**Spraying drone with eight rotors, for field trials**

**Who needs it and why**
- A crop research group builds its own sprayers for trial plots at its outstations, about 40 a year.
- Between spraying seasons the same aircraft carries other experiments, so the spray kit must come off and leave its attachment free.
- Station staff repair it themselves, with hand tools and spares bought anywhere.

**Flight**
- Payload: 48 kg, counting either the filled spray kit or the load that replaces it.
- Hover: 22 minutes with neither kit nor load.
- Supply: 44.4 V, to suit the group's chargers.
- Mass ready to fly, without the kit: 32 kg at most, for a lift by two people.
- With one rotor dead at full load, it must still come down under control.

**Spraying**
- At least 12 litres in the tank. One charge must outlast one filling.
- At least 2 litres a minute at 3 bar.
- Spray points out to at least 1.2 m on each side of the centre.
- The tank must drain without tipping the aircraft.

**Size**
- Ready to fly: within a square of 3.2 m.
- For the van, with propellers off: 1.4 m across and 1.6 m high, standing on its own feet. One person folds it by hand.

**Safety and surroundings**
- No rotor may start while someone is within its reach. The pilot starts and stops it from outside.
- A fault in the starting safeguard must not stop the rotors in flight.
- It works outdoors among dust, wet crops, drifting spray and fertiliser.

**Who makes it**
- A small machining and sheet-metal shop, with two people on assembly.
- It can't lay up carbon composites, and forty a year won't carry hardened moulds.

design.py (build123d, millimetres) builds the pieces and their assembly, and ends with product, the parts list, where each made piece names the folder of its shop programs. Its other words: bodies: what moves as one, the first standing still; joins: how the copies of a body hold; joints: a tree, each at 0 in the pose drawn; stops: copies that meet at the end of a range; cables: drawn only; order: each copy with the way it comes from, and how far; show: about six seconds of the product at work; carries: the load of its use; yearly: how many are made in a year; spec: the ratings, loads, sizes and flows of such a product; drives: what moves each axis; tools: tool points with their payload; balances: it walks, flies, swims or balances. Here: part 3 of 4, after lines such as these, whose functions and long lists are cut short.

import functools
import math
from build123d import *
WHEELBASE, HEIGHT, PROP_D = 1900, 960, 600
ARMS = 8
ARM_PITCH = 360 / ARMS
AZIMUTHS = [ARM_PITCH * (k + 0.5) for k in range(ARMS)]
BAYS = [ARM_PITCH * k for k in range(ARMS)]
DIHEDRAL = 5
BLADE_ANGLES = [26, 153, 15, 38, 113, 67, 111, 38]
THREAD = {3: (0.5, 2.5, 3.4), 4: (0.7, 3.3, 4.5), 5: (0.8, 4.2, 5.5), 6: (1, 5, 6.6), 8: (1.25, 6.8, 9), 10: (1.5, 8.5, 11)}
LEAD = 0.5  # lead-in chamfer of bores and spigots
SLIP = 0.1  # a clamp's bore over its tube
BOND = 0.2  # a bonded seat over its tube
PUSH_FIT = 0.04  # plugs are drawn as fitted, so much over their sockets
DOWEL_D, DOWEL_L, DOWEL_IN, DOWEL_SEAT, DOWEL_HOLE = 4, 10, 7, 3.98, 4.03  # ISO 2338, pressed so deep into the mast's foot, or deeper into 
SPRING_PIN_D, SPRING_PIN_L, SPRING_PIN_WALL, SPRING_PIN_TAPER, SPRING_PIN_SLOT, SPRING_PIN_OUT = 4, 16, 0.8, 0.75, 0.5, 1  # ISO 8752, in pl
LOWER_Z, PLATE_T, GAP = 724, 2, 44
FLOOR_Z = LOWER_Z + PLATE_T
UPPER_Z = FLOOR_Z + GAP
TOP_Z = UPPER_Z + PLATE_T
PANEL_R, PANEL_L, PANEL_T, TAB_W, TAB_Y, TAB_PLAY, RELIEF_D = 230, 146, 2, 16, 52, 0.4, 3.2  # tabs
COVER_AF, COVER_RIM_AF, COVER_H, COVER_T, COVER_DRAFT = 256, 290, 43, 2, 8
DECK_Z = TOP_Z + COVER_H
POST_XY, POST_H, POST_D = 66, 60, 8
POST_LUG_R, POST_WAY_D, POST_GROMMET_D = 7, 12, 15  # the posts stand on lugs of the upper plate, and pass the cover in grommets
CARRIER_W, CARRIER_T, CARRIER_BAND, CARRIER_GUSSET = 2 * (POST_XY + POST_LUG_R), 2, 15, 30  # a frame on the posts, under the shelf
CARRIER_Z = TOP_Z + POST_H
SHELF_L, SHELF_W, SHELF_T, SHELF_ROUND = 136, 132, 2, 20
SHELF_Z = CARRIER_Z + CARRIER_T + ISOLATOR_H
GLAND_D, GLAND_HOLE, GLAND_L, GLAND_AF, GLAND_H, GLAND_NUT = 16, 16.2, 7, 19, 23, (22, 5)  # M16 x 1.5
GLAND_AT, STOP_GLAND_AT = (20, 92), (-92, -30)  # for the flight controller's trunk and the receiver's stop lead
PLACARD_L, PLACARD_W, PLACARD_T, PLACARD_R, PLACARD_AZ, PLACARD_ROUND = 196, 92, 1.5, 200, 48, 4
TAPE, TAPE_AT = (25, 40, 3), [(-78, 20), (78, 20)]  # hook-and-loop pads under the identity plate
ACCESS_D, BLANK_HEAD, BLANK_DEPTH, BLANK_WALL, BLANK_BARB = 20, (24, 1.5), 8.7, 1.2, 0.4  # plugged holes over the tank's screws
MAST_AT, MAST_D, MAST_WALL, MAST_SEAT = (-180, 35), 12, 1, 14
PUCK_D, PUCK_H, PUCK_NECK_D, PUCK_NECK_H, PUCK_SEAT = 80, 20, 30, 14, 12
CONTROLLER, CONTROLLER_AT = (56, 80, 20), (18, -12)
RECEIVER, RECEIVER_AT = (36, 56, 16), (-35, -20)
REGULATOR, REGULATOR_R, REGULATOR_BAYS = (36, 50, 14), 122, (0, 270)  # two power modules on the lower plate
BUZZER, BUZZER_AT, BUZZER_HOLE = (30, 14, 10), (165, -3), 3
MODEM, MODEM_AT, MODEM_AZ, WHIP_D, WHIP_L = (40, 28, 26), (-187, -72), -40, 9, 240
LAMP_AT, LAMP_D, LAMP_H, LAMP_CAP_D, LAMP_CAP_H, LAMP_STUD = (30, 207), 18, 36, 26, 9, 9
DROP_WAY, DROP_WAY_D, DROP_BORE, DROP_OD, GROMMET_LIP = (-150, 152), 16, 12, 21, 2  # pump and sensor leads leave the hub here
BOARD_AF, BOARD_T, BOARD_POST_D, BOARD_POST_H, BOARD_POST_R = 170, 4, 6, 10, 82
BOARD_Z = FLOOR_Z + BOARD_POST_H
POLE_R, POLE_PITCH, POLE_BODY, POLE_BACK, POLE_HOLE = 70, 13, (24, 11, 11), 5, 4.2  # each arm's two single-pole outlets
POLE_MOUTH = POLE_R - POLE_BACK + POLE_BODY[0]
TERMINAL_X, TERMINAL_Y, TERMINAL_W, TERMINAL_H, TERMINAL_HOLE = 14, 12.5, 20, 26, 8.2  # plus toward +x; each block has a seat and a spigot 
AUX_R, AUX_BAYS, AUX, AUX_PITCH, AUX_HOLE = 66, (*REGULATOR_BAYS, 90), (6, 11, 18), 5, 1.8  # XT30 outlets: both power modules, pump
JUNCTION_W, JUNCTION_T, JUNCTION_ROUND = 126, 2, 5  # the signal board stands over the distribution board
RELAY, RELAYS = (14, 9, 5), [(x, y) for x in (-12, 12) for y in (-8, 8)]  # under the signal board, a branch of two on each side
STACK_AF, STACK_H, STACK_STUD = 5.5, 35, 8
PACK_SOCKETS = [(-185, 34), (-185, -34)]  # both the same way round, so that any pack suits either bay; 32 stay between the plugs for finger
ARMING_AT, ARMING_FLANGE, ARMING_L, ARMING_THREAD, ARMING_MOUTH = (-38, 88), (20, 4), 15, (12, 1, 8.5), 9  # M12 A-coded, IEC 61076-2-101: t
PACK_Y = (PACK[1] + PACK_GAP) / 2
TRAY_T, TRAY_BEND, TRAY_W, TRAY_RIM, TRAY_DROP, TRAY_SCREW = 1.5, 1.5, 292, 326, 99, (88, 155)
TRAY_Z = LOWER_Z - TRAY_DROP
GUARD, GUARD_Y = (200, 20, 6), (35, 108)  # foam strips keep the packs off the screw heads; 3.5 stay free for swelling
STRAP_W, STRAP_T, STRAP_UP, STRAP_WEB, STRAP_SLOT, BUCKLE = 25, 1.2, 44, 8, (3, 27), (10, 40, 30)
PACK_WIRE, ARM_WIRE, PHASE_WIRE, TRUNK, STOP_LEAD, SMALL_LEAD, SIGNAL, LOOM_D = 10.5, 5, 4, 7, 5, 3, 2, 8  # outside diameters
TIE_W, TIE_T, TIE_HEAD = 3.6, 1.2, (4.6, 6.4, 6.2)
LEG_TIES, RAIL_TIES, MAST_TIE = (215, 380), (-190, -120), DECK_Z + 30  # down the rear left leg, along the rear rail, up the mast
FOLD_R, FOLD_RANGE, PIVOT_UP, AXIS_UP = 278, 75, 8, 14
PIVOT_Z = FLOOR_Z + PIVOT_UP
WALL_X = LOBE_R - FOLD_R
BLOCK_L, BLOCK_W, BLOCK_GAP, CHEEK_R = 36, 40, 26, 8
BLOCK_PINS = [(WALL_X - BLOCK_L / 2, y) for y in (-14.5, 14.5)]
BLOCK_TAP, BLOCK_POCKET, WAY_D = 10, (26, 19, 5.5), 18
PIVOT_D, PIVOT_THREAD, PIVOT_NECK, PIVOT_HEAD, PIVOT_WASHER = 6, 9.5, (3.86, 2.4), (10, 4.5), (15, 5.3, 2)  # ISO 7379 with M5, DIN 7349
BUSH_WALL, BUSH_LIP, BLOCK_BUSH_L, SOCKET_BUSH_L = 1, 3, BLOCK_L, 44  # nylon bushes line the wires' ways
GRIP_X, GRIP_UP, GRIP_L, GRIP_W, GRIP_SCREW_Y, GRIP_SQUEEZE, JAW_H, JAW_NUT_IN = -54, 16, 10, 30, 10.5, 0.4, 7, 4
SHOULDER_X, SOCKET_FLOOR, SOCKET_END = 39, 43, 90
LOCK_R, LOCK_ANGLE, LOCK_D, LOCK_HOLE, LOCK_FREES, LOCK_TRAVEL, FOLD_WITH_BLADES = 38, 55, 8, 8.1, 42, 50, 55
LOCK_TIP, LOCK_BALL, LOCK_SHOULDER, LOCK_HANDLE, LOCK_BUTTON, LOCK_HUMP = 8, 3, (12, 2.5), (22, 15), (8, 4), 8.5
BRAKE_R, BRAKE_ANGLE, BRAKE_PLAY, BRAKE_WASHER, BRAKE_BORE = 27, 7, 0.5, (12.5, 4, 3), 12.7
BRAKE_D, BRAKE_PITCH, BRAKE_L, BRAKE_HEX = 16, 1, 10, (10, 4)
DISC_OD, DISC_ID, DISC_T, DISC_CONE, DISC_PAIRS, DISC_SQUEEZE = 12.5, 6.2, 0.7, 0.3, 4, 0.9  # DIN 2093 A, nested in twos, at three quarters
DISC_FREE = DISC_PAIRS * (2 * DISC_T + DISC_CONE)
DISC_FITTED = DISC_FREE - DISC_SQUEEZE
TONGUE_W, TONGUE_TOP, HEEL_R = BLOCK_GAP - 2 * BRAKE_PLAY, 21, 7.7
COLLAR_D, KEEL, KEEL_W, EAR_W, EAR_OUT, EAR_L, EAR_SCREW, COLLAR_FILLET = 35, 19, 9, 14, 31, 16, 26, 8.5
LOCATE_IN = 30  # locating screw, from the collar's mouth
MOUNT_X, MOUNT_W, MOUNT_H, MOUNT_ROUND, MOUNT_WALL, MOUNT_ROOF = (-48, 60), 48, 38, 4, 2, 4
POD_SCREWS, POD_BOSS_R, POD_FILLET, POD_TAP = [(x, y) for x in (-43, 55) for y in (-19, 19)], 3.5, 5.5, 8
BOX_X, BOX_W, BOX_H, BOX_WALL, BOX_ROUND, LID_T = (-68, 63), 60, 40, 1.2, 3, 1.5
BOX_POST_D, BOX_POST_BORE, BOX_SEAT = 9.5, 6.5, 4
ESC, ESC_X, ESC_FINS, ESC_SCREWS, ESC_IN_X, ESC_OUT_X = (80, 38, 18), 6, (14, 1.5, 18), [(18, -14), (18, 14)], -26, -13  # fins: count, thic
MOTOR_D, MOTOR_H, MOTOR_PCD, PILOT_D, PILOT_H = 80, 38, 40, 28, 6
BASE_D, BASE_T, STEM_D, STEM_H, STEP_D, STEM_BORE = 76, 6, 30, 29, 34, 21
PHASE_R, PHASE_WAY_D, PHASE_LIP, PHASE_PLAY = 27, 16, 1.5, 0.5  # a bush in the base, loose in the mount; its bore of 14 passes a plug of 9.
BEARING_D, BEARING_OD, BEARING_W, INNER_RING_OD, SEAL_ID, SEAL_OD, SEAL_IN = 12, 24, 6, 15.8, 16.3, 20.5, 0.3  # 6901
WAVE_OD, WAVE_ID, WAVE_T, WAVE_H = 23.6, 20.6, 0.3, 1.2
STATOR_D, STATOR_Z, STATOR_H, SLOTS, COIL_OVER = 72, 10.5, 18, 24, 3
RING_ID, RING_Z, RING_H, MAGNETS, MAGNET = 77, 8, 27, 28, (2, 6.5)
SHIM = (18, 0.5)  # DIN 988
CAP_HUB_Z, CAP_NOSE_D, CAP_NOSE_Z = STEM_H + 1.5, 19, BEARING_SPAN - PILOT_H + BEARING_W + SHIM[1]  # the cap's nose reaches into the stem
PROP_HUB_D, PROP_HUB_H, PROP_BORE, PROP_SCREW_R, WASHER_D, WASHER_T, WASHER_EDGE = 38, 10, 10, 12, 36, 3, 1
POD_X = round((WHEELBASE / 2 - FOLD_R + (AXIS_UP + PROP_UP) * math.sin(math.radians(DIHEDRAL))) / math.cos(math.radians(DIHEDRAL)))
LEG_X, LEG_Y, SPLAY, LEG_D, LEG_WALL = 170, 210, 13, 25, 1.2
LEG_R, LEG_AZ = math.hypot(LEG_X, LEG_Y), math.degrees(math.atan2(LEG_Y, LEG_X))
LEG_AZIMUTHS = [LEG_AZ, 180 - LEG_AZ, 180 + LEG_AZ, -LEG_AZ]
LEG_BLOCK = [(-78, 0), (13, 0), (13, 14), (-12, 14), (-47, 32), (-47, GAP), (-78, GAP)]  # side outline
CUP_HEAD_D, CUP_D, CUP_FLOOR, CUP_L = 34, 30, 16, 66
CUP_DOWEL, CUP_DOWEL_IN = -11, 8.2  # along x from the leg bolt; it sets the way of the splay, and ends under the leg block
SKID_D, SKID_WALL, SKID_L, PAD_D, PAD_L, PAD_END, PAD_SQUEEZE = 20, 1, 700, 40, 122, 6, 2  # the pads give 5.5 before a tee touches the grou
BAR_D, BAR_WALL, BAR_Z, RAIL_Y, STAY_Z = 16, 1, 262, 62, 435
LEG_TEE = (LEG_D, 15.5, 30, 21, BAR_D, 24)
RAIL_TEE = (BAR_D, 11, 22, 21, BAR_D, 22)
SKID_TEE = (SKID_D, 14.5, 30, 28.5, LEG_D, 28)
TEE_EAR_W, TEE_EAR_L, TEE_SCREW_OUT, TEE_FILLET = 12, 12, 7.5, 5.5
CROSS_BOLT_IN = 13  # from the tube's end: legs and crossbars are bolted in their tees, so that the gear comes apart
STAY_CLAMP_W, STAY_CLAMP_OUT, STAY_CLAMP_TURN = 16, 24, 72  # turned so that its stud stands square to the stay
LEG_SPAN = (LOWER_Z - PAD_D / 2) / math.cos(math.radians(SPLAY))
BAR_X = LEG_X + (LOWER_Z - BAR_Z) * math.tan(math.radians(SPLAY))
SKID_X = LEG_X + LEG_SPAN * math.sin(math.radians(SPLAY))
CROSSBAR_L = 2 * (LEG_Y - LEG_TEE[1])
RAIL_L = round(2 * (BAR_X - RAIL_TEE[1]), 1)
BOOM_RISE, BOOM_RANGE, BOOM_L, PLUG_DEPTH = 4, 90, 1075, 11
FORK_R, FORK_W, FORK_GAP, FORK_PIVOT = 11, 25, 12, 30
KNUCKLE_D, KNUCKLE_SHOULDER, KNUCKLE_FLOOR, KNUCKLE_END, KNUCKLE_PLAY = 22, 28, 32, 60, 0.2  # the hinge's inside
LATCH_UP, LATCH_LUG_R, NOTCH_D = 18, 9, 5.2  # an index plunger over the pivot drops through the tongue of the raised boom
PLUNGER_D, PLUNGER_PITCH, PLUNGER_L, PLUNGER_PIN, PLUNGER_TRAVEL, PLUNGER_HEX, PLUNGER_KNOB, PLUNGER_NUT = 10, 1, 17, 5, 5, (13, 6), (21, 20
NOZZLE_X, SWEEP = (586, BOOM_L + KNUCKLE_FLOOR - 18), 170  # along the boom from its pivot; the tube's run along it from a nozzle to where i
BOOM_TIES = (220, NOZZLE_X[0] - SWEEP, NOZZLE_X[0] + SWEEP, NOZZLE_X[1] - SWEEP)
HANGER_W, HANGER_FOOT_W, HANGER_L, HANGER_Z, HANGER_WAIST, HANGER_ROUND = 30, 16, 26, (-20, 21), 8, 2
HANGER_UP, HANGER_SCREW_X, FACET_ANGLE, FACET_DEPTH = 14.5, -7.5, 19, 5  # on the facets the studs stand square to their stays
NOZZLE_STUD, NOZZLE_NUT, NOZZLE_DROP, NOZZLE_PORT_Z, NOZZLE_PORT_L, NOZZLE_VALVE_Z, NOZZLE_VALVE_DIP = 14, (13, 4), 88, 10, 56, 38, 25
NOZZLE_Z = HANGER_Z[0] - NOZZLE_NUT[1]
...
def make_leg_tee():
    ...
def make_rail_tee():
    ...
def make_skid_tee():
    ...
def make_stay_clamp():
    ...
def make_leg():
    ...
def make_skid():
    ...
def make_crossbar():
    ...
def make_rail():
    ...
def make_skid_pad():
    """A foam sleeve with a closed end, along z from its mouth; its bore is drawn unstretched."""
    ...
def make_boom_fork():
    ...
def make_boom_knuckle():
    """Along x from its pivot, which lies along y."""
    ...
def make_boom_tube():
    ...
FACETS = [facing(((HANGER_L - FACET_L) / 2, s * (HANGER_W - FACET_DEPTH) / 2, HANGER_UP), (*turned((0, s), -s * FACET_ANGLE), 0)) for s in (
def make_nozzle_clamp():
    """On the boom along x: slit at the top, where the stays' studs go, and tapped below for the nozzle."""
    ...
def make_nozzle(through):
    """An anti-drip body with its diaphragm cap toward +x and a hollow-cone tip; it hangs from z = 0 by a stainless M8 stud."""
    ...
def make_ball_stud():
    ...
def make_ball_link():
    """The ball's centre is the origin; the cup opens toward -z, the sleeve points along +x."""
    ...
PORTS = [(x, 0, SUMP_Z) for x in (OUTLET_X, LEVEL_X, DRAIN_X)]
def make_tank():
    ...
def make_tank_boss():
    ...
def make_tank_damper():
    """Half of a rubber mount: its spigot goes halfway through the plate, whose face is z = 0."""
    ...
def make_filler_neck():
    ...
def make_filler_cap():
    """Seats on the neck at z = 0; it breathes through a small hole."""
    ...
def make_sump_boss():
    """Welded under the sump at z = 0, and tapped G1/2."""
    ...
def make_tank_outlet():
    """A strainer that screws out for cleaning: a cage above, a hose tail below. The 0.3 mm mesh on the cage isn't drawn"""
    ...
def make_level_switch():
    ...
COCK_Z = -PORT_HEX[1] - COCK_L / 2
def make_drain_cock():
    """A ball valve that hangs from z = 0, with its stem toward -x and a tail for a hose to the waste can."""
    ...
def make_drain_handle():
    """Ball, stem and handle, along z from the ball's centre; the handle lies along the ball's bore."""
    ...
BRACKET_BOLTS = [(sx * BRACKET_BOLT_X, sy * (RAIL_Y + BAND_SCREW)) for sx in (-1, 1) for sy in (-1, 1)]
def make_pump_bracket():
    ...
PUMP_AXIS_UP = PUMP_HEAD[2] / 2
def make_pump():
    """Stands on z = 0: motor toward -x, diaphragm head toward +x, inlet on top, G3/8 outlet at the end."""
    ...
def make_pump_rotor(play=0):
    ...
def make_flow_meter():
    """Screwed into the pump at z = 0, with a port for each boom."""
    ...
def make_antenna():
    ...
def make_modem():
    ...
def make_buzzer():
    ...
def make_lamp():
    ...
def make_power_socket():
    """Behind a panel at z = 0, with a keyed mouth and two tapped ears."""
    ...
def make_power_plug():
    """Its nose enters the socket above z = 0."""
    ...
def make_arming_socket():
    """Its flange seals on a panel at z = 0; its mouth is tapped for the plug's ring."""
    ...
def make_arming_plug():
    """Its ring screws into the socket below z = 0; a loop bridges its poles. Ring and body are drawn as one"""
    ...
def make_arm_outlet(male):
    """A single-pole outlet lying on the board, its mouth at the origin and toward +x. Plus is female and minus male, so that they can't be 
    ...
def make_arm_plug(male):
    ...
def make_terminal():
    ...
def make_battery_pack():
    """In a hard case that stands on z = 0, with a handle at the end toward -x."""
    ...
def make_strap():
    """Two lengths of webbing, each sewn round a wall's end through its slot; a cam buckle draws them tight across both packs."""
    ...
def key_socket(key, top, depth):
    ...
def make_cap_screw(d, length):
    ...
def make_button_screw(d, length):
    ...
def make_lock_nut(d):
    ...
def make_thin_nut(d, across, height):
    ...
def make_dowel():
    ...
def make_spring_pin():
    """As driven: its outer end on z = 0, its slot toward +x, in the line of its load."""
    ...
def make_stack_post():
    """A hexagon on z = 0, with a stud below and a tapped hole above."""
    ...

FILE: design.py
def make_lock_pin():
    """Its shoulder seats on z = 0. Behind the far cheek two balls stand out to 9.5 until the button is pressed; they are drawn sunk, and all as one"""
    r, tip, (shoulder, low), (handle, height), (button, out) = LOCK_D / 2, -BLOCK_W - LOCK_TIP, LOCK_SHOULDER, LOCK_HANDLE, LOCK_BUTTON
    top = low + height
    with BuildPart() as pin:
        revolve(half_section([(0, tip), (r - 1.2, tip), (r, tip + 1.2), (r, 0), (shoulder / 2, 0), (shoulder / 2, low), (handle / 2, low), (handle / 2, top),
                              (button / 2, top), (button / 2, top + out), (0, top + out)]), Axis.Z)
        fillet(pin.edges().filter_by(GeomType.CIRCLE).group_by(SortBy.RADIUS)[-1], 1.5)
        with Locations(*[facing((0, s * r, -BLOCK_W - LOCK_BALL / 2), (0, s, 0)) for s in (-1, 1)]):
            bore(LOCK_BALL + 2 * SLIP, LOCK_BALL / 2)
            with Locations((0, 0, -LOCK_BALL / 2 - SLIP)):
                Sphere(LOCK_BALL / 2)
    return pin.part


def make_plunger_body():
    """Its hexagon stands on z = 0, and its thread goes down."""
    with BuildPart() as body:
        Cylinder(PLUNGER_D / 2, PLUNGER_L, align=DOWN)
        chamfer(body.edges().group_by(Axis.Z)[0], 0.6 * PLUNGER_PITCH)
        hexagon(*PLUNGER_HEX)
        Cylinder(PLUNGER_PIN / 2 + 0.03, 2 * PLUNGER_L, mode=CUT)
    return body.part


def make_plunger_pin():
    """Pin and knob, with the pin out; the spring is inside the body."""
    r, tip, low, knob, height = PLUNGER_PIN / 2, -PLUNGER_L - PLUNGER_TRAVEL, PLUNGER_HEX[1] + 0.3, PLUNGER_KNOB[0] / 2, PLUNGER_KNOB[1]
    with BuildPart() as pin:
        with BuildSketch(Plane.XZ):
            with BuildLine():
                neck = Spline((0.62 * knob, low), (0.94 * knob, low + 0.55 * height), tangents=((-0.1, 1), (1, 0.9)))
                rim = ThreePointArc(neck @ 1, (knob, low + 0.65 * height), (0.93 * knob, low + 0.76 * height))
                crown = Spline(rim @ 1, (0, low + height), tangents=((-0.6, 0.5), (-1, 0)))
                Polyline(crown @ 1, (0, tip), (r - 0.4, tip), (r, tip + 0.4), (r, low), neck @ 0)
            make_face()
        revolve(axis=Axis.Z)
    return pin.part


def make_disc_springs():
    """The stack on z = 0 at its fitted height, its end discs on their outer edges. Each nested pair is drawn as one cone"""
    inside, outside, pitch, pair = DISC_ID / 2, DISC_OD / 2, DISC_FITTED / DISC_PAIRS, 2 * DISC_T
    land = 0.3  # of the edges on which the cones bear
    with BuildPart() as stack:
        with BuildSketch(Plane.XZ):
            for n in range(DISC_PAIRS):
                low, high, (foot, head), way = n * pitch, (n + 1) * pitch, (outside, inside)[::(-1) ** n], (-1) ** n
                Polygon(*[(foot, low), (foot, low + pair), (head + way * land, high), (head, high), (head, high - pair), (foot - way * land, low)][::way], align=None)
        revolve(axis=Axis.Z)
    return stack.part


def make_wave_washer():
    """Three waves, at the working height."""
    wave = (WAVE_H - WAVE_T) / 2
    rims = [Edge.make_spline([(*turned((d / 2, 0), a), wave * (1 + math.cos(math.radians(3 * a)))) for a in range(0, 360, 10)], periodic=True) for d in (WAVE_ID, WAVE_OD)]
    with BuildPart() as washer:
        extrude(Face.make_surface_from_curves(*rims), WAVE_T, dir=(0, 0, 1))
    return washer.part


def make_cable_gland(cable):
    """Tightened on its cable, and sealing on a panel at z = 0. Body, seal and dome nut are drawn as one"""
    with BuildPart() as gland:
        revolve(half_section([(0, -GLAND_L), (GLAND_D / 2, -GLAND_L), (GLAND_D / 2, 0), (GLAND_AF / 2, 0), (GLAND_AF / 2, 1), (GLAND_D / 2, 1), (GLAND_D / 2, 7),
                              (GLAND_AF / 2 - LEAD, 7), (GLAND_AF / 2 - LEAD, GLAND_H - 6), (GLAND_D / 2 - 2, GLAND_H), (0, GLAND_H)]), Axis.Z)
        hexagon(GLAND_AF, 4.5, 1)
        hexagon(GLAND_AF, 8, 6.5)
        with Locations((0, 0, GLAND_H)):
            bore(cable + BOND, GLAND_H + GLAND_L)
    return gland.part


def make_shoulder_screw(length):
    """Its head bears on z = 0; the ground shoulder, the neck and the M5 thread go down."""
    r, neck, (head, height), run_in, tip = PIVOT_D / 2, PIVOT_NECK[0] / 2, PIVOT_HEAD, -length - PIVOT_NECK[1], -length - PIVOT_THREAD
    with BuildPart() as screw:
        revolve(half_section([(0, tip), (2.5 - LEAD, tip), (2.5, tip + LEAD), (2.5, run_in), (neck, run_in), (neck, -length), (r, -length), (r, 0),
                              (head / 2, 0), (head / 2, height - LEAD), (head / 2 - LEAD, height), (0, height)]), Axis.Z)
        key_socket(3, height, 2.4)
    return screw.part


def make_outer_ring():
    """A bearing's outer ring with its balls and seals, which lie below its faces."""
    way, seal, outside, top = SEAL_ID / 2, SEAL_OD / 2, BEARING_OD / 2, BEARING_W - SEAL_IN
    return make_turned([(way, SEAL_IN), (seal, SEAL_IN), (seal, 0), (outside, 0), (outside, BEARING_W), (seal, BEARING_W), (seal, top), (way, top)])


def make_ring(outside, inside, height):
    return make_turned([(inside / 2, 0), (outside / 2, 0), (outside / 2, height), (inside / 2, height)])


def make_grommet(outside, hole, inside, lip, panel):
    """Its groove takes a panel from z = 0 up."""
    with BuildPart() as grommet:
        with Locations((0, 0, -lip / 2), (0, 0, panel + lip / 2)):
            Cylinder(outside / 2, lip)
        fillet(grommet.edges(), 0.4 * lip)
        Cylinder(hole / 2, panel, align=UP)
        with Locations((0, 0, panel + lip)):
            bore(inside, panel + 2 * lip)
        fillet(grommet.edges().filter_by(GeomType.CIRCLE).filter_by(lambda e: abs(e.radius - inside / 2) < 0.01), 0.2 * lip)
    return grommet.part


def make_bush(hole, length, flange=BUSH_LIP):
    """A flanged bush for wires: its flange stands on z = 0, its sleeve is bonded down the hole."""
    r, way, lip = (hole - SLIP) / 2, hole / 2 - BUSH_WALL, hole / 2 + flange
    return make_turned([(way, -length), (r - LEAD, -length), (r, LEAD - length), (r, 0), (lip, 0), (lip, BUSH_WALL), (way, BUSH_WALL)])


def make_tube_plug():
    """Closes a boom's end, which is z = 0; its three ribs are drawn as fitted."""
    r, seat = BAR_D / 2, (BAR_D + PUSH_FIT) / 2 - BAR_WALL
    ribs = [point for z in range(-PLUG_DEPTH, -2, 3) for point in ((seat - 1, z), (seat, z + 1), (seat, z + 2.5), (seat - 1, z + 2.5))]
    return make_turned([(0, -PLUG_DEPTH), *ribs, (seat - 1, 0), (r, 0), (r, 2), (r - 2, 4), (0, 4)])


def make_hole_plug():
    """Its head seats on z = 0; six barbed fingers snap behind the plate."""
    r, barb, (head, height) = (ACCESS_D - SLIP) / 2, ACCESS_D / 2 + BLANK_BARB, BLANK_HEAD
    with BuildPart() as plug:
        revolve(half_section([(0, 0), (r - BLANK_WALL, 0), (r - BLANK_WALL, -BLANK_DEPTH), (r - LEAD, -BLANK_DEPTH), (barb, -PLATE_T - LEAD), (r, -PLATE_T), (r, 0),
                              (head / 2, 0), (head / 2, height - 0.3), (head / 4, height), (0, height)]), Axis.Z)
        with Locations((0, 0, -0.8)), PolarLocations(r, 6):
            Box(r, 2, BLANK_DEPTH, align=DOWN, mode=CUT)
    return plug.part


def make_clip_band():
    """A P-clip, closed: its lower leg lies on z = 0, the rail runs along y, the screw is toward +x."""
    r, bend, upper = BAND_AXIS - BAND_T / 2, BAND_BEND + BAND_T / 2, BAND_LEGS - BAND_T / 2
    fall = math.degrees(math.asin((BAND_AXIS - upper - bend) / (r + bend)))
    knee = turned((r + bend, 0), fall)[0]
    with BuildPart() as band:
        with BuildLine(Plane.XZ) as path:
            Line((BAND_END, BAND_T / 2), (0, BAND_T / 2))
            CenterArc((0, BAND_AXIS), r, -90, -270 - fall)
            CenterArc((knee, upper + bend), bend, 180 - fall, 90 + fall)
            Line((knee, upper), (BAND_END, upper))
        with BuildSketch(Plane(origin=(BAND_END, 0, BAND_T / 2), x_dir=(0, 1, 0), z_dir=(-1, 0, 0))):
            Rectangle(BAND_W, BAND_T)
        sweep(path=path.line)
        with Locations((BAND_SCREW, 0, BAND_LEGS)):
            bore(5.3, BAND_LEGS)
        fillet(band.edges().filter_by(Axis.Z).group_by(Axis.X)[-1], 0.4 * BAND_W)
    return band.part


def make_clip_liner():
    """The rubber channel that grips the band's edges."""
    with BuildPart() as liner:
        with BuildSketch(Plane.YZ) as channel:
            with Locations((0, LINER_T / 2)):
                Rectangle(LINER_W, LINER_T + 2 * BAND_T)
            with Locations((0, BAND_T / 2)):
                Rectangle(BAND_W + SLIP, BAND_T + SLIP, mode=CUT)
            Rectangle(BAND_W - 4, 2 * BAND_T, mode=CUT)
        extrude(amount=LINER_RUN)
        revolve(channel.sketch, axis=Axis((0, 0, BAND_AXIS), (0, 1, 0)), revolution_arc=LINER_ARC)
        split(bisect_by=Plane.XY)
    return liner.part


def make_tie(tube, bundle):
    """A cable tie about z, round a tube and what lies on it toward +x."""
    apart = (tube + bundle) / 2
    tangent = math.degrees(math.acos((tube - bundle) / 2 / apart))

    def loop(over):
        (x0, y0), (x1, y1) = turned((tube / 2 + over, 0), tangent), turned((bundle / 2 + over, 0), tangent)
        with BuildSketch() as outline:
            Polygon((x0, -y0), (apart + x1, -y1), (apart + x1, y1), (x0, y0), align=None)
            Circle(tube / 2 + over)
            with Locations((apart, 0)):
                Circle(bundle / 2 + over)
        return outline.sketch

    with BuildPart() as tie:
        extrude(loop(TIE_T), TIE_W / 2, both=True)
        with Locations((-tube / 2 - TIE_HEAD[0] / 2, 0)):
            Box(*TIE_HEAD)
        extrude(loop(0), TIE_W, both=True, mode=CUT)
    return tie.part


def make_hose_clip():
    """A spring band clip along z from 0; pinching its two ears opens it."""
    with BuildPart() as clip:
        with BuildSketch():
            Circle(FEED_D / 2 + HOSE_CLIP[1])
            with PolarLocations(FEED_D / 2, 2, -30, 120):
                Rectangle(5, 2 * HOSE_CLIP[1], align=FROM_LEFT)
            Circle(FEED_D / 2, mode=CUT)
        extrude(amount=HOSE_CLIP[0])
    return clip.part


# ================================================================ where things stand
def spot(place, x=0, y=0, z=0):
    return [round(v, 3) for v in (place * Pos(x, y, z)).position]


def way(place, x=0, y=0, z=0):
    return [round(v, 5) for v in ((place * Pos(x, y, z)).position - place.position).normalized()]


def at(origin, normal):
    return Location(facing(origin, normal))


def from_above(points, z):
    return [Pos(x, y, z) for x, y in points]


def from_below(points, z):
    return [Pos(x, y, z) * FLIP for x, y in points]


FLIP, WORLD, ALONG_Y = Rot(180, 0, 0), Pos(0, 0, 0), Rot(0, 0, 90)
ENDS = (-1, 1)
RAYS = [Rot(0, 0, a) for a in AZIMUTHS]
BLOCKS = [ray * Pos(FOLD_R, 0, PIVOT_Z) for ray in RAYS]
SOCKETS = [block * Rot(0, -DIHEDRAL, 0) * Pos(0, 0, AXIS_UP) for block in BLOCKS]
PODS = [socket * Pos(POD_X, 0, 0) for socket in SOCKETS]
COLLARS = [collar for socket, pod in zip(SOCKETS, PODS) for collar in (socket * SOCKET_COLLAR, pod * MOUNT_COLLAR)]
LID_Z = -MOUNT_H / 2 - LID_T
MOTORS = [pod * Pos(0, 0, MOUNT_H / 2) for pod in PODS]
ROTORS = [motor * Rot(0, 0, blade - azimuth) for motor, blade, azimuth in zip(MOTORS, BLADE_ANGLES, AZIMUTHS)]
WASHER_SEATS = [block * at((BRAKE_AT[0], s * TONGUE_W / 2, BRAKE_AT[1]), (0, s, 0)) for block in BLOCKS for s in ENDS]  # near, far
BRAKES = WASHER_SEATS[::2]
LOCKS = [block * at((LOCK_AT[0], BLOCK_W / 2, LOCK_AT[1]), (0, 1, 0)) for block in BLOCKS]
GRIPS = [block * Pos(GRIP_X, 0, GRIP_UP) for block in BLOCKS]
SPRING_PINS = [block * Pos(x, y, z) * turn for z, turn in ((TOP_Z - PIVOT_Z + SPRING_PIN_OUT, WORLD), (LOWER_Z - PIVOT_Z - SPRING_PIN_OUT, FLIP)) for block in BLOCKS for x, y in BLOCK_PINS]
PIVOT_SIDES = [-1 if any(0 < (leg - a) % 360 < ARM_PITCH / 2 for leg in LEG_AZIMUTHS) else 1 for a in AZIMUTHS]  # each draws out away from the nearest leg
PIVOTS = [block * at((0, s * BLOCK_W / 2, 0), (0, s, 0)) for block, s in zip(BLOCKS, PIVOT_SIDES)]
PANEL_UPRIGHT = Pos(PANEL_R - PANEL_T / 2, 0, FLOOR_Z) * Location(Plane.YZ)
PANEL_REVERSED = Pos(PANEL_R + PANEL_T / 2, 0, FLOOR_Z) * Rot(0, 0, 180) * Location(Plane.YZ)
PLACARD = Rot(0, 0, PLACARD_AZ) * Pos(PLACARD_R, 0, TOP_Z) * ALONG_Y
BOARD_TOP = BOARD_Z + BOARD_T
JUNCTION_Z = BOARD_TOP + STACK_H
JUNCTION_TOP = JUNCTION_Z + JUNCTION_T
POLES_AT = [[ray * Pos(POLE_MOUTH, e * POLE_PITCH / 2, BOARD_TOP + POLE_BODY[2] / 2) for ray in RAYS] for e in ENDS]  # plus, minus

AUX_PLACES = [Rot(0, 0, bay) * Pos(AUX_R, 0, BOARD_TOP) for bay in AUX_BAYS]
PACK_Z = TRAY_Z + TRAY_T
PACK_PLACES = from_above(PACK_SOCKETS, FLOOR_Z)  # each with its plus pole toward +y

SIDES = [WORLD, Rot(0, 0, 180)]
LEGS = [(side * Pos(LEG_X, e * LEG_Y, LOWER_Z) * Rot(0, -SPLAY, 0), e) for side in SIDES for e in ENDS]
LEG_TEES = [leg * Pos(0, 0, (BAR_Z - LOWER_Z) / math.cos(math.radians(SPLAY))) * Rot(0, 0, -90 * e) for leg, e in LEGS]
STAY_CLAMPS = [leg * Pos(0, 0, (STAY_Z - LOWER_Z) / math.cos(math.radians(SPLAY))) * Rot(0, 0, STAY_CLAMP_TURN * e) for leg, e in LEGS]
RAIL_TEES = [side * Pos(BAR_X, e * RAIL_Y, BAR_Z) * Rot(0, 0, 180) * Rot(90, 0, 0) for side in SIDES for e in ENDS]
BOOMS = [side * Pos(BAR_X, 0, BAR_Z) * Rot(0, -BOOM_RISE, 0) * Pos(FORK_PIVOT, 0, 0) for side in SIDES]
FORKS = [boom * Pos(-FORK_PIVOT, 0, 0) * Rot(90, 0, 0) for boom in BOOMS]
BOOM_PIVOTS = [boom * at((0, FORK_W / 2, 0), (0, 1, 0)) for boom in BOOMS]
PIVOT_ENDS = [p * Pos(0, 0, -BLOCK_W) * FLIP for p in PIVOTS] + [p * Pos(0, 0, -FORK_W) * FLIP for p in BOOM_PIVOTS]
LATCHES = [boom * at((0, -FORK_GAP / 2, LATCH_UP), (0, -1, 0)) for boom in BOOMS]
PLUNGERS = [p * Pos(0, 0, PLUNGER_L) for p in LATCHES]
PLUNGER_NUTS = [p * Pos(0, 0, (FORK_W - FORK_GAP) / 2) for p in LATCHES]
SKID_TEES = [leg * Pos(0, 0, -LEG_SPAN) * Rot(0, -90, 0) * Rot(90, 0, 0) for leg, _ in LEGS]
SKID_BOLTS, BAR_BOLTS = ([p * Pos(sizes[1] + CROSS_BOLT_IN, 0, sizes[3] / 2) for p in tees] for tees, sizes in ((SKID_TEES, SKID_TEE), (LEG_TEES, LEG_TEE)))
CROSS_NUTS = [p * Pos(0, 0, -sizes[3]) * FLIP for bolts, sizes in ((SKID_BOLTS, SKID_TEE), (BAR_BOLTS, LEG_TEE)) for p in bolts]
DOWELS = [leg * Rot(0, SPLAY, 0) * Pos(CUP_DOWEL, 0, -CUP_DOWEL_IN) for leg, _ in LEGS] + from_below(UPPER_DOWELS, TOP_Z + DOWEL_IN)
RING_CLAMPS = [(p, LEG_TEE[1]) for p in LEG_TEES + STAY_CLAMPS] + [(p, RAIL_TEE[1]) for p in RAIL_TEES] + [(p, FORK_R) for p in FORKS]
RING_SCREWS = [p * at((-radius - TEE_SCREW_OUT, TEE_EAR_W / 2, 0), (0, 1, 0)) for p, radius in RING_CLAMPS]
HANGERS = [boom * Pos(x, 0, 0) for boom in BOOMS for x in NOZZLE_X]
LEG_STUDS = [clamp * at((STAY_CLAMP_OUT, 0, 0), (1, 0, 0)) for clamp in STAY_CLAMPS]
BOOM_STUDS = [hanger * Location(facet) for hanger in HANGERS[::2] for facet in FACETS]
BALLS = [(Vector(spot(a, z=BALL_UP)), Vector(spot(b, z=BALL_UP)), Vector(way(a, z=1))) for a, b in zip(LEG_STUDS, BOOM_STUDS)]
STAY_SPAN = (BALLS[0][1] - BALLS[0][0]).length
STAY_L = round(STAY_SPAN - 2 * LINK_FLOOR) - 1
STAYS = [Location(Plane(a, x_dir=b - a, z_dir=(b - a).cross(out).cross(b - a))) for a, b, out in BALLS]
PUMP = Pos(PUMP_X, 0, PUMP_Z)
METER = PUMP * Pos(PUMP_HEAD[0], 0, PUMP_AXIS_UP) * Rot(0, 90, 0)
FEED_Z = (PUMP_Z + PUMP_HEAD[2] + BARB_L - BARB_GRIP, PORT_Z - PORT_HEX[1] - BARB_L + BARB_GRIP)
DRAIN = Pos(DRAIN_X, 0, PORT_Z + COCK_Z) * Rot(0, -90, 0)  # shut
CLIPS = [Pos(PUMP_X + x, math.copysign(RAIL_Y, y), BAR_Z - BAND_AXIS) * Rot(0, 0, math.copysign(90, y)) for x, y in BRACKET_BOLTS]
TIES = ([boom * Location(Plane((x, 0, 0), x_dir=(0, 0, -1), z_dir=(1, 0, 0))) for boom in BOOMS for x in BOOM_TIES]
        + [Location(Plane((x, RAIL_Y, BAR_Z), x_dir=(0, 0, 1), z_dir=(1, 0, 0))) for x in RAIL_TIES])


def make_stay():
    return make_tube(STAY_D, STAY_WALL, STAY_L)


if __name__ == "__main__":
    block, socket, tube, mount, lid, box = make_root_block(), make_arm_socket(), make_arm_tube(), make_motor_mount(), make_box_lid(), make_controller_box()
    esc, base, stator, magnets, cap, shaft = make_speed_controller(), make_motor_base(), make_stator(), make_magnet_ring(), make_rotor_cap(), make_motor_shaft()
    outer_ring, inner_ring, bearing_spacer = make_outer_ring(), make_ring(INNER_RING_OD, BEARING_D, BEARING_W), make_bearing_spacer()
    shim, spring_pin, prop_washer = make_ring(SHIM[0], BEARING_D, SHIM[1]), make_spring_pin(), make_prop_washer()
    left_propeller, right_propeller, wave_washer = make_propeller(1), make_propeller(-1), make_wave_washer()
    side_panel, leg_panel, spacer, leg_block = make_side_panel(), make_leg_panel(), make_spacer(), make_leg_block()
    board_post, shelf_post, stack_post, isolator = make_ring(BOARD_POST_D, 3, BOARD_POST_H), make_ring(POST_D, 4, POST_H), make_stack_post(), make_shelf_isolator()
    post_grommet, power_module = make_grommet(POST_GROMMET_D, POST_WAY_D, POST_D, GROMMET_LIP, COVER_T), make_case(REGULATOR)
    outlet, return_outlet, arm_plug, return_plug = make_arm_outlet(False), make_arm_outlet(True), make_arm_plug(True), make_arm_plug(False)
    terminal, aux_outlet, panel_nut, guard, relay = make_terminal(), make_case(AUX, 1), make_thin_nut(GLAND_D, *GLAND_NUT), make_case(GUARD), make_case(RELAY, 1)
    power_socket, pack_plug, pack, sump_boss, dowel = make_power_socket(), make_power_plug(), make_battery_pack(), make_sump_boss(), make_dowel()
    leg_socket, leg, leg_tee, stay_clamp, skid_tee = make_leg_socket(), make_leg(), make_leg_tee(), make_stay_clamp(), make_skid_tee()
    skid, pad, crossbar, rail_tee, rail = make_skid(), make_skid_pad(), make_crossbar(), make_rail_tee(), make_rail()
    fork, knuckle, boom_tube, nozzle_clamp = make_boom_fork(), make_boom_knuckle(), make_boom_tube(), make_nozzle_clamp()
    inner_nozzle, end_nozzle, stud, link, stay = make_nozzle(True), make_nozzle(False), make_ball_stud(), make_ball_link(), make_stay()
    boss, damper, washer = make_tank_boss(), make_tank_damper(), make_ring(*LARGE_WASHER)
    block_bush, socket_bush, phase_bush = make_bush(WAY_D, BLOCK_BUSH_L), make_bush(WAY_D, SOCKET_BUSH_L), make_bush(PHASE_WAY_D, BASE_T + MOUNT_ROOF, PHASE_LIP)
    tube_plug, hose_clip, hole_plug, tape, thin_nut = make_tube_plug(), make_hose_clip(), make_hole_plug(), make_case(TAPE), make_thin_nut(8, *NOZZLE_NUT)
    arm_pivot, boom_pivot, pivot_washer = make_shoulder_screw(BLOCK_W), make_shoulder_screw(FORK_W), make_ring(*PIVOT_WASHER)
    plunger, plunger_pin, plunger_nut = make_plunger_body(), make_plunger_pin(), make_thin_nut(PLUNGER_D, *PLUNGER_NUT)
    brake_screw, brake_washer, band, liner = make_brake_screw(), make_ring(*BRAKE_WASHER), make_clip_band(), make_clip_liner()
    lock_pin, disc_springs, saddle, jaw = make_lock_pin(), make_disc_springs(), make_wire_saddle(), make_wire_jaw()
    tie, leg_tie = make_tie(BAR_D, LOOM_D), make_tie(LEG_D, LOOM_D)
    assembly = Compound(children=[
        Pos(0, 0, LOWER_Z) * make_lower_plate(),  # Lower plate-1
        Pos(0, 0, UPPER_Z) * make_upper_plate(),  # Upper plate-1
        *[Rot(0, 0, bay) * PANEL_UPRIGHT * side_panel for bay in BAYS[::2]],  # Side panel
        *[Rot(0, 0, bay) * face * leg_panel for bay, face in zip(BAYS[1::2], (PANEL_UPRIGHT, PANEL_REVERSED) * 2)],  # Leg panel
        *[p * spacer for p in from_above(SPACERS + TRAY_HOLES, FLOOR_Z)],  # Spacer
        *[p * block for p in BLOCKS],  # Root block
        *[p * spring_pin for p in SPRING_PINS],  # Spring pin
        *[p * dowel for p in DOWELS],  # Dowel
        *[Rot(0, 0, a) * Pos(LEG_R, 0, FLOOR_Z) * leg_block for a in LEG_AZIMUTHS],  # Leg block
        *[p * make_button_screw(4, 10) for p in from_below(BLOCK_HOLES + SPACERS + LEG_BLOCK_HOLES, LOWER_Z)],  # Lower screw
        *[p * make_button_screw(4, 10) for p in from_above(BLOCK_HOLES + LEG_BLOCK_HOLES + TRAY_HOLES, TOP_Z)],  # Upper screw
        *[p * hole_plug for p in from_above(TANK_MOUNTS, TOP_Z)],  # Hole plug
        Pos(0, 0, TOP_Z) * make_cover(),  # Cover-1
        *[p * make_button_screw(4, 12) for p in from_above(SPACERS, TOP_Z + COVER_T)],  # Cover screw
        Pos(*GLAND_AT, DECK_Z) * make_cable_gland(TRUNK),  # Cable gland-1
        Pos(*STOP_GLAND_AT, DECK_Z) * make_cable_gland(STOP_LEAD),  # Stop gland-1
        *[p * panel_nut for p in from_below([GLAND_AT, STOP_GLAND_AT, ARMING_AT], DECK_Z - COVER_T)],  # Panel nut
        Pos(*DROP_WAY, LOWER_Z) * make_grommet(DROP_OD, DROP_WAY_D, DROP_BORE, GROMMET_LIP, PLATE_T),  # Plate grommet-1
        *[p * shelf_post for p in from_above(POSTS, TOP_Z)],  # Shelf post
        *[p * post_grommet for p in from_above(POSTS, DECK_Z - COVER_T)],  # Post grommet
        Pos(0, 0, CARRIER_Z) * make_avionics_carrier(),  # Avionics carrier-1
        *[p * isolator for p in from_above(ISOLATORS, CARRIER_Z + CARRIER_T)],  # Shelf isolator
        Pos(0, 0, SHELF_Z) * make_avionics_shelf(),  # Avionics shelf-1
        *[p * make_button_screw(4, 10) for p in from_below(POSTS, UPPER_Z) + from_above(POSTS, CARRIER_Z + CARRIER_T)],  # Shelf screw
        Pos(*CONTROLLER_AT, SHELF_Z + SHELF_T) * make_case(CONTROLLER, 6),  # Flight controller-1
        Pos(*RECEIVER_AT, SHELF_Z + SHELF_T) * make_case(RECEIVER),  # Receiver-1
        *[Rot(0, 0, bay) * Pos(REGULATOR_R, 0, FLOOR_Z) * power_module for bay in REGULATOR_BAYS],  # Power module
        Pos(*BUZZER_AT, TOP_Z) * make_buzzer(),  # Buzzer-1
        Pos(*MODEM_AT, TOP_Z) * Rot(0, 0, MODEM_AZ) * make_modem(),  # Telemetry modem-1
        Pos(*LAMP_AT, TOP_Z) * make_lamp(),  # Status lamp-1
        Pos(*LAMP_AT, UPPER_Z) * FLIP * make_lock_nut(4),  # Lamp nut-1
        Pos(*MAST_AT, TOP_Z) * make_mast_foot(),  # Mast foot-1
        Pos(*MAST_AT, UPPER_Z) * FLIP * make_button_screw(4, 10),  # Foot screw-1
        Pos(*MAST_AT, TOP_Z + MAST_SEAT) * Rot(0, -90, 0) * make_mast(),  # Mast-1
        Pos(*MAST_AT, HEIGHT - PUCK_H - PUCK_NECK_H) * make_antenna(),  # Satellite antenna-1
        *[PLACARD * p * tape for p in from_above(TAPE_AT, 0)],  # Hook-and-loop pad
        PLACARD * Pos(0, 0, TAPE[2]) * make_identity_plate(),  # Identity plate-1
        *[p * board_post for p in from_above(BOARD_POSTS, FLOOR_Z)],  # Board post
        Pos(0, 0, BOARD_Z) * make_distribution_board(),  # Distribution board-1
        *[p * make_button_screw(3, 6) for p in from_below(BOARD_POSTS, LOWER_Z)],  # Post screw
        *[p * stack_post for p in from_above(BOARD_POSTS, BOARD_TOP)],  # Stack post
        Pos(0, 0, JUNCTION_Z) * make_signal_junction(),  # Signal junction-1
        *[p * relay for p in from_below(RELAYS, JUNCTION_Z)],  # Relay
        *[p * make_button_screw(3, 8) for p in from_above(BOARD_POSTS, JUNCTION_TOP)],  # Board screw
        *[p * outlet for p in POLES_AT[0]],  # Arm outlet
        *[p * return_outlet for p in POLES_AT[1]],  # Return outlet
        *[p * arm_plug for p in POLES_AT[0]],  # Arm plug
        *[p * return_plug for p in POLES_AT[1]],  # Return plug
        *[Pos(-e * TERMINAL_X, 0, BOARD_TOP) * terminal for e in ENDS],  # Battery terminal
        *[p * aux_outlet for p in AUX_PLACES],  # Auxiliary outlet
        *[p * power_socket for p in PACK_PLACES],  # Power socket
        *[p * make_button_screw(3, 8) for p in from_below(PACK_SOCKET_HOLES, LOWER_Z)],  # Socket screw
        *[p * pack_plug for p in PACK_PLACES],  # Pack plug
        Pos(*ARMING_AT, DECK_Z) * make_arming_socket(),  # Arming socket-1
        Pos(*ARMING_AT, DECK_Z + ARMING_FLANGE[1]) * make_arming_plug(),  # Arming plug-1
        Pos(0, 0, TRAY_Z) * make_battery_tray(),  # Battery tray-1
        *[p * make_button_screw(4, 12) for p in from_below(TRAY_HOLES, LOWER_Z - TRAY_T)],  # Tray screw
        *[Pos(0, e * y, LOWER_Z) * FLIP * guard for y in GUARD_Y for e in ENDS],  # Pack guard
        *[Pos(0, e * PACK_Y, PACK_Z) * pack for e in ENDS],  # Battery pack
        Pos(0, 0, TRAY_Z + STRAP_UP) * make_strap(),  # Strap-1
        *[p * socket for p in SOCKETS],  # Arm socket
        *[p * arm_pivot for p in PIVOTS],  # Pivot bolt
        *[p * pivot_washer for p in PIVOT_ENDS],  # Pivot washer
        *[p * Pos(0, 0, PIVOT_WASHER[2]) * make_lock_nut(5) for p in PIVOT_ENDS],  # Pivot nut
        *[p * plunger for p in PLUNGERS],  # Plunger body
        *[p * plunger_pin for p in PLUNGERS],  # Plunger pin
        *[p * plunger_nut for p in PLUNGER_NUTS],  # Plunger nut
        *[p * lock_pin for p in LOCKS],  # Lock pin
        *[p * brake_washer for p in WASHER_SEATS],  # Friction washer
        *[p * Pos(0, 0, BRAKE_WASHER[2]) * disc_springs for p in BRAKES],  # Disc spring stack
        *[p * Pos(0, 0, BRAKE_MOUTH) * brake_screw for p in BRAKES],  # Brake screw
        *[p * saddle for p in GRIPS],  # Wire saddle
        *[p * jaw for p in GRIPS],  # Wire jaw
        *[p * make_button_screw(3, 35) for p in from_above(GRIP_HOLES, TOP_Z)],  # Jaw screw
        *[p * Pos(0, e * GRIP_SCREW_Y, JAW_NUT_IN - JAW_H) * FLIP * make_lock_nut(3) for p in GRIPS for e in ENDS],  # Jaw nut
        *[p * at((WALL_X - BLOCK_L, 0, AXIS_UP), (-1, 0, 0)) * block_bush for p in BLOCKS],  # Block bush
        *[p * at((SOCKET_FLOOR, 0, 0), (1, 0, 0)) * socket_bush for p in SOCKETS],  # Socket bush
        *[p * Pos(SOCKET_FLOOR, 0, 0) * tube for p in SOCKETS],  # Arm tube
        *[p * Pos(EAR_L / 2, EAR_SCREW, -EAR_W / 2) * FLIP * make_cap_screw(4, 14) for p in COLLARS],  # Collar screw
        *[p * Pos(LOCATE_IN, 0, -KEEL) * FLIP * make_button_screw(4, 6) for p in COLLARS],  # Locating screw
        *[p * mount for p in PODS],  # Motor mount
        *[p * Pos(0, 0, LID_Z) * lid for p in PODS],  # Box lid
        *[p * Pos(0, 0, LID_Z) * esc for p in PODS],  # Speed controller
        *[p * s * make_button_screw(3, 6) for p in PODS for s in from_above(ESC_SCREWS, -MOUNT_H / 2)],  # Controller screw
        *[p * Pos(0, 0, LID_Z) * box for p in PODS],  # Controller box
        *[p * s * make_cap_screw(3, 12) for p in PODS for s in from_below(POD_SCREWS, LID_Z - BOX_SEAT)],  # Box screw
        *[p * base for p in MOTORS],  # Motor base
        *[p * s * make_cap_screw(4, 10) for p in MOTORS for s in from_below(MOTOR_HOLES, -MOUNT_ROOF)],  # Motor screw
        *[p * Pos(PHASE_R, 0, BASE_T) * phase_bush for p in MOTORS],  # Phase bush
        *[p * Pos(0, 0, STATOR_Z) * stator for p in MOTORS],  # Stator
        *[p * Pos(0, 0, z) * outer_ring for p in MOTORS for z in BEARING_Z],  # Bearing outer ring
        *[p * Pos(0, 0, z) * inner_ring for p in ROTORS for z in BEARING_Z],  # Bearing inner ring
        *[p * Pos(0, 0, BEARING_Z[0] + BEARING_W) * bearing_spacer for p in ROTORS],  # Bearing spacer
        *[p * shaft for p in ROTORS],  # Motor shaft
        *[p * cap for p in ROTORS],  # Rotor cap
        *[p * Pos(0, 0, RING_Z) * magnets for p in ROTORS],  # Magnet ring
        *[p * Pos(0, 0, CAP_NOSE_Z - SHIM[1]) * shim for p in ROTORS],  # Shim
        *[p * Pos(0, 0, WAVE_Z) * wave_washer for p in MOTORS],  # Wave washer
        *[p * Pos(0, 0, -PILOT_H) * FLIP * washer for p in ROTORS],  # Shaft washer
        *[p * Pos(0, 0, -PILOT_H - LARGE_WASHER[2]) * FLIP * make_button_screw(6, 12) for p in ROTORS],  # Shaft screw
        *[p * Pos(0, 0, MOTOR_H) * left_propeller for p in ROTORS[::2]],  # Anticlockwise propeller
        *[p * Pos(0, 0, MOTOR_H) * right_propeller for p in ROTORS[1::2]],  # Clockwise propeller
        *[p * Pos(0, 0, MOTOR_H + PROP_HUB_H) * prop_washer for p in ROTORS],  # Propeller washer
        *[p * s * make_button_screw(4, 20) for p in ROTORS for s in from_above(PROP_HOLES, MOTOR_H + PROP_HUB_H + WASHER_T)],  # Propeller screw
        *[p * leg_socket for p, _ in LEGS],  # Leg socket
        *[p * make_cap_screw(8, 30) for p in from_above(LEG_TOPS, FLOOR_Z + LEG_BLOCK[2][1])],  # Leg bolt
        *[p * Pos(0, 0, -CUP_FLOOR) * ALONG_Y * Rot(0, 90, 0) * leg for p, _ in LEGS],  # Leg
        *[p * leg_tee for p in LEG_TEES],  # Leg tee
        *[p * stay_clamp for p in STAY_CLAMPS],  # Stay clamp
        *[p * skid_tee for p in SKID_TEES],  # Skid tee
        *[p * make_button_screw(4, 35) for p in SKID_BOLTS],  # Skid bolt
        *[p * make_button_screw(4, 30) for p in BAR_BOLTS],  # Crossbar bolt
        *[p * make_lock_nut(4) for p in CROSS_NUTS],  # Gear nut
        *[p * Pos(SKID_X, -SKID_L / 2, PAD_D / 2) * ALONG_Y * skid for p in SIDES],  # Skid
        *[p * at((SKID_X, e * (SKID_L / 2 - PAD_L), PAD_D / 2), (0, e, 0)) * pad for p in SIDES for e in ENDS],  # Skid pad
        *[p * Pos(BAR_X, -CROSSBAR_L / 2, BAR_Z) * Rot(0, -SPLAY, 0) * ALONG_Y * crossbar for p in SIDES],  # Crossbar
        *[p * rail_tee for p in RAIL_TEES],  # Rail tee
        *[Pos(-RAIL_L / 2, e * RAIL_Y, BAR_Z) * rail for e in ENDS],  # Rail
        *[p * fork for p in FORKS],  # Boom fork
        *[p * make_cap_screw(4, 12) for p in RING_SCREWS],  # Ring screw
        *[p * knuckle for p in BOOMS],  # Boom knuckle
        *[p * boom_pivot for p in BOOM_PIVOTS],  # Boom bolt
        *[p * Pos(KNUCKLE_FLOOR, 0, 0) * boom_tube for p in BOOMS],  # Boom tube
        *[p * at((KNUCKLE_FLOOR + BOOM_L, 0, 0), (1, 0, 0)) * tube_plug for p in BOOMS],  # Tube plug
        *[p * nozzle_clamp for p in HANGERS],  # Nozzle clamp
        *[p * at((HANGER_SCREW_X, HANGER_W / 2, HANGER_UP), (0, 1, 0)) * make_cap_screw(4, 25) for p in HANGERS],  # Nozzle screw
        *[p * Pos(0, 0, NOZZLE_Z) * thin_nut for p in HANGERS],  # Nozzle nut
        *[p * Pos(0, 0, NOZZLE_Z) * inner_nozzle for p in HANGERS[::2]],  # Inner nozzle
        *[p * Pos(0, 0, NOZZLE_Z) * end_nozzle for p in HANGERS[1::2]],  # End nozzle
        *[p * stud for p in LEG_STUDS + BOOM_STUDS],  # Ball stud
        *[p * Pos((STAY_SPAN - STAY_L) / 2, 0, 0) * stay for p in STAYS],  # Stay
        *[p * end * link for p in STAYS for end in (WORLD, Pos(STAY_SPAN, 0, 0) * Rot(0, 0, 180))],  # Ball link
        make_tank(),  # Tank-1
        *[p * boss for p in from_above(TANK_MOUNTS, TANK_TOP)],  # Tank boss
        *[p * damper for p in from_below(TANK_MOUNTS, LOWER_Z) + from_above(TANK_MOUNTS, FLOOR_Z)],  # Tank damper
        *[p * washer for p in from_above(TANK_MOUNTS, FLOOR_Z + DAMPER_LIP)],  # Tank washer
        *[p * make_cap_screw(6, 22) for p in from_above(TANK_MOUNTS, FLOOR_Z + DAMPER_LIP + LARGE_WASHER[2])],  # Tank screw
        Pos(*FILLER_AT, TANK_TOP) * make_filler_neck(),  # Filler neck-1
        Pos(*FILLER_AT, FILLER_TOP) * make_filler_cap(),  # Filler cap-1
        *[Pos(*port) * sump_boss for port in PORTS],  # Sump boss

        Pos(OUTLET_X, 0, PORT_Z) * make_tank_outlet(),  # Tank outlet-1
        Pos(LEVEL_X, 0, PORT_Z) * make_level_switch(),  # Level switch-1
        Pos(DRAIN_X, 0, PORT_Z) * make_drain_cock(),  # Drain cock-1
        DRAIN * make_drain_handle(),  # Drain handle-1
        PUMP * Pos(0, 0, -TRAY_T) * make_pump_bracket(),  # Pump bracket-1
        *[p * band for p in CLIPS],  # P-clip band
        *[p * liner for p in CLIPS],  # P-clip liner
        *[p * Pos(BAND_SCREW, 0, -TRAY_T) * FLIP * make_button_screw(5, 12) for p in CLIPS],  # Clip screw
        *[p * Pos(BAND_SCREW, 0, BAND_LEGS) * ALONG_Y * make_lock_nut(5) for p in CLIPS],  # Clip nut
        PUMP * make_pump(),  # Pump-1
        PUMP * at((0, 0, PUMP_AXIS_UP), (-1, 0, 0)) * make_pump_rotor(),  # Pump rotor-1
        *[PUMP * p * make_cap_screw(4, 10) for p in from_below(PUMP_FEET, -TRAY_T)],  # Pump screw
        METER * make_flow_meter(),  # Flow meter-1
        Pos(OUTLET_X, 0, FEED_Z[0]) * make_ring(FEED_D, FEED_BORE, FEED_Z[1] - FEED_Z[0]),  # Feed hose-1
        *[Pos(OUTLET_X, 0, z) * hose_clip for z in (FEED_Z[0] + 2, FEED_Z[1] - 2 - HOSE_CLIP[0])],  # Hose clip
        *[p * tie for p in TIES],  # Cable tie
        *[LEGS[2][0] * Pos(0, 0, -down) * Rot(0, 0, 180) * leg_tie for down in LEG_TIES],  # Leg tie
        Pos(*MAST_AT, MAST_TIE) * make_tie(MAST_D, SMALL_LEAD),  # Mast tie-1
    ])


# ================================================================ the product
ARM_NUMBERS, TWO, FOUR = range(1, ARMS + 1), (1, 2), (1, 2, 3, 4)
ABOVE, BELOW = [0, 0, 1], [0, 0, -1]


def copies(name, count, owner=1):
    """The copies that belong to one arm, boom or stay, when each has so many."""
    return [f"{name}-{count * (owner - 1) + i + 1}" for i in range(count)]


def propeller_of(k):
    return f"{'Anticlockwise' if k % 2 else 'Clockwise'} propeller-{(k + 1) // 2}"


def made(name, material, finish, *threads):
    return {name: {"folder": name.lower().replace(" ", "_"), "material": material, "finish": finish, **({"threads": list(threads)} if threads else {})}}


def bought(name, sold_as, material, finish, grams, *threads, **more):
    return {name: {"bought": sold_as, "material": material, "finish": finish, "grams": grams, **({"threads": list(threads)} if threads else {}), **more}}


def thread(d, start, end, male=False, pitch=None):
    return {"male": male, "d": d, "pitch": pitch or THREAD[d][0], "from": list(start), "to": list(end)}


ALLOY, HARD_ALLOY, SHEET_ALLOY, LAMINATE = "aluminium 6061-T6", "aluminium 7075-T6", "aluminium 5052-H32", "phenolic laminate"
BLACK, CARBON, RED = (f"{colour} anodised aluminium" for colour in ("#18181a", "#242528", "#a81c20"))
PLASTIC, MILKY = "black plastic", "#c9c0bf plastic"
MOTOR_KIT = "frameless outrunner motor 7218, 24 slots, 28 poles, 190 KV, 44.4 V, 66 A, 90 A peak"
PUMP_UNIT = "brushless motor with driver and diaphragm pump head, 44.4 V 60 W, 5 l/min open, 10 bar shut"
PLUNGER_UNIT, COCK_UNIT = "index plunger M10x1, pin 5, travel 5, no rest position", "ball valve G1/2 male with tail for 12 mm hose, FKM seals, T handle"
# Screws without a lock nut, the brake screws and the ball studs go in with medium threadlocker; those that touch plastic have a nylon patch instead.
SCREWS = {"Lower screw": "ISO7380 M4x10", "Upper screw": "ISO7380 M4x10", "Foot screw": "ISO7380 M4x10", "Cover screw": "ISO7380 M4x12", "Tray screw": "ISO7380 M4x12",
          "Shelf screw": "ISO7380 M4x10", "Socket screw": "ISO7380 M3x8", "Board screw": "ISO7380 M3x8", "Post screw": "ISO7380 M3x6", "Controller screw": "ISO7380 M3x6", "Locating screw": "ISO7380 M4x6",
          "Propeller screw": "ISO7380 M4x20", "Pump screw": "ISO4762 M4x10", "Box screw": "ISO4762 M3x12", "Motor screw": "ISO4762 M4x10", "Ring screw": "ISO4762 M4x12",
          "Collar screw": "ISO4762 M4x14", "Nozzle screw": "ISO4762 M4x25", "Clip screw": "ISO7380 M5x12", "Tank screw": "ISO4762 M6x22", "Leg bolt": "ISO4762 M8x30",
          "Lamp nut": "ISO10511 M4", "Pivot nut": "ISO7040 M5", "Clip nut": "ISO7040 M5", "Nozzle nut": "ISO4035 M8", "Plunger nut": "ISO4035 M10x1",
          "Skid bolt": "ISO7380 M4x35", "Crossbar bolt": "ISO7380 M4x30", "Gear nut": "ISO10511 M4", "Dowel": "ISO2338 4x10",
          "Shaft screw": "ISO7380 M6x12", "Jaw screw": "ISO7380 M3x35", "Jaw nut": "ISO10511 M3"}
P_CLIP, CABLE_TIE = "P-clip 16 mm, band 12 wide, rubber-lined steel, M5", "cable tie 3.6 x 140, nylon, 180 N"
NOZZLE_THREAD, PORT_THREAD = thread(8, (0, 0, 0), (0, 0, NOZZLE_STUD), male=True), thread(PORT_D, (0, 0, 0), (0, 0, PORT_IN), True, PORT_PITCH)
GLAND_THREAD = thread(GLAND_D, (0, 0, 0), (0, 0, -GLAND_L), True, 1.5)
BULLET_OUTLET, BULLET_PLUG = "7 mm bullet board connector, single pole, sleeved, 150 A", "7 mm bullet cable plug, single pole, sleeved, 150 A"

pieces = {
    **made("Lower plate", HARD_ALLOY, CARBON), **made("Upper plate", HARD_ALLOY, CARBON), **made("Side panel", LAMINATE, PLASTIC), **made("Leg panel", LAMINATE, PLASTIC),
    **made("Spacer", ALLOY, RED), **made("Leg block", ALLOY, BLACK), **made("Cover", "ASA", "#141416 plastic"),
    **made("Avionics shelf", LAMINATE, PLASTIC), **made("Identity plate", "acrylic", "#4a6fb0 plastic"), **made("Mast foot", ALLOY, "aluminium"), **made("Mast", ALLOY, CARBON),
    **made("Distribution board", "FR4", "green"), **made("Battery tray", SHEET_ALLOY, BLACK), **made("Arm socket", ALLOY, BLACK), **made("Arm tube", HARD_ALLOY, CARBON),
    **made("Motor mount", ALLOY, BLACK), **made("Box lid", SHEET_ALLOY, BLACK), **made("Controller box", "PA12", "#222826 plastic"), **made("Motor base", ALLOY, BLACK),
    **made("Rotor cap", ALLOY, BLACK), **made("Motor shaft", "stainless steel 303", "stainless steel"), **made("Propeller washer", ALLOY, "aluminium"),
    **made("Leg socket", ALLOY, RED), **made("Leg", HARD_ALLOY, CARBON), **made("Leg tee", ALLOY, BLACK), **made("Stay clamp", ALLOY, BLACK), **made("Skid tee", ALLOY, BLACK),
    **made("Skid", HARD_ALLOY, CARBON), **made("Crossbar", HARD_ALLOY, CARBON), **made("Rail tee", ALLOY, BLACK), **made("Rail", HARD_ALLOY, CARBON),
    **made("Boom fork", ALLOY, BLACK), **made("Boom knuckle", ALLOY, BLACK), **made("Boom tube", HARD_ALLOY, CARBON), **made("Root block", ALLOY, BLACK),
    **made("Stay", HARD_ALLOY, CARBON), **made("Tank", "HDPE", MILKY), **made("Pump bracket", SHEET_ALLOY, BLACK),
    **made("Nozzle clamp", ALLOY, BLACK, thread(8, (0, 0, HANGER_Z[0]), (0, 0, -BAR_D / 2))), **made("Bearing spacer", ALLOY, "aluminium"),
    **made("Avionics carrier", ALLOY, CARBON), **made("Signal junction", "FR4", "green"), **made("Wire saddle", "PA12", PLASTIC), **made("Wire jaw", "PA12", PLASTIC),
    **made("Brake screw", HARD_ALLOY, BLACK, thread(BRAKE_D, (0, 0, 0), (0, 0, BRAKE_L), True, BRAKE_PITCH)),
    **{name: {"bought": size, "finish": "stainless steel"} for name, size in SCREWS.items()},
    **{name: {"bought": f"shoulder screw 6 x {length}, M5, ISO 7379, 12.9, zinc flake ISO 10683", "material": "alloy steel 12.9", "finish": "zinc steel", "grams": grams,
              "threads": [thread(5, (0, 0, -length - PIVOT_NECK[1]), (0, 0, -length - PIVOT_THREAD), male=True)]} for name, length, grams in (("Pivot bolt", BLOCK_W, 12.6), ("Boom bolt", FORK_W, 9.3))},
    **bought("Pivot washer", "heavy washer DIN 7349 M5, 15 x 2, stainless", "stainless steel 304", "stainless steel", 2.4),
    **bought("Plunger body", PLUNGER_UNIT, "zinc steel", "zinc steel", 10, thread(PLUNGER_D, (0, 0, -1), (0, 0, -PLUNGER_L), True, PLUNGER_PITCH)),
    **bought("Plunger pin", PLUNGER_UNIT, "steel pin, blackened, with a pa6 knob", "black", 10),
    **bought("Lock pin", "ball lock pin with push button in a round knob, 8 x 40, stainless, 28 kN in double shear", "stainless steel 304", "black", 30.7),
    **bought("Disc spring stack", f"8 disc springs DIN 2093 A, 12.5 x 6.2 x 0.7, stainless, nested in twos: {DISC_FREE:.1f} free, 1190 N at {DISC_FITTED:.1f}", "stainless spring steel 301", "stainless steel", 4.1),
    **bought("Friction washer", "friction washer 12.5 x 4 x 3, moulded brake lining on a 1 mm stainless back", "brake lining", "#5a4030 plastic", 1.3),
    **bought("Spring pin", "slotted spring pin ISO 8752 4 x 16, heavy duty, 11.24 kN", "spring steel", "zinc steel", 0.933),
    **bought("P-clip band", P_CLIP, "zinc steel", "zinc steel", 6.8), **bought("P-clip liner", P_CLIP, "rubber", "black rubber", 1.7, flexible=True),
    **bought("Hole plug", "hole plug 20 mm, flat head 24, panel 0.8 to 3.2", "pa66", PLASTIC, 1.3),
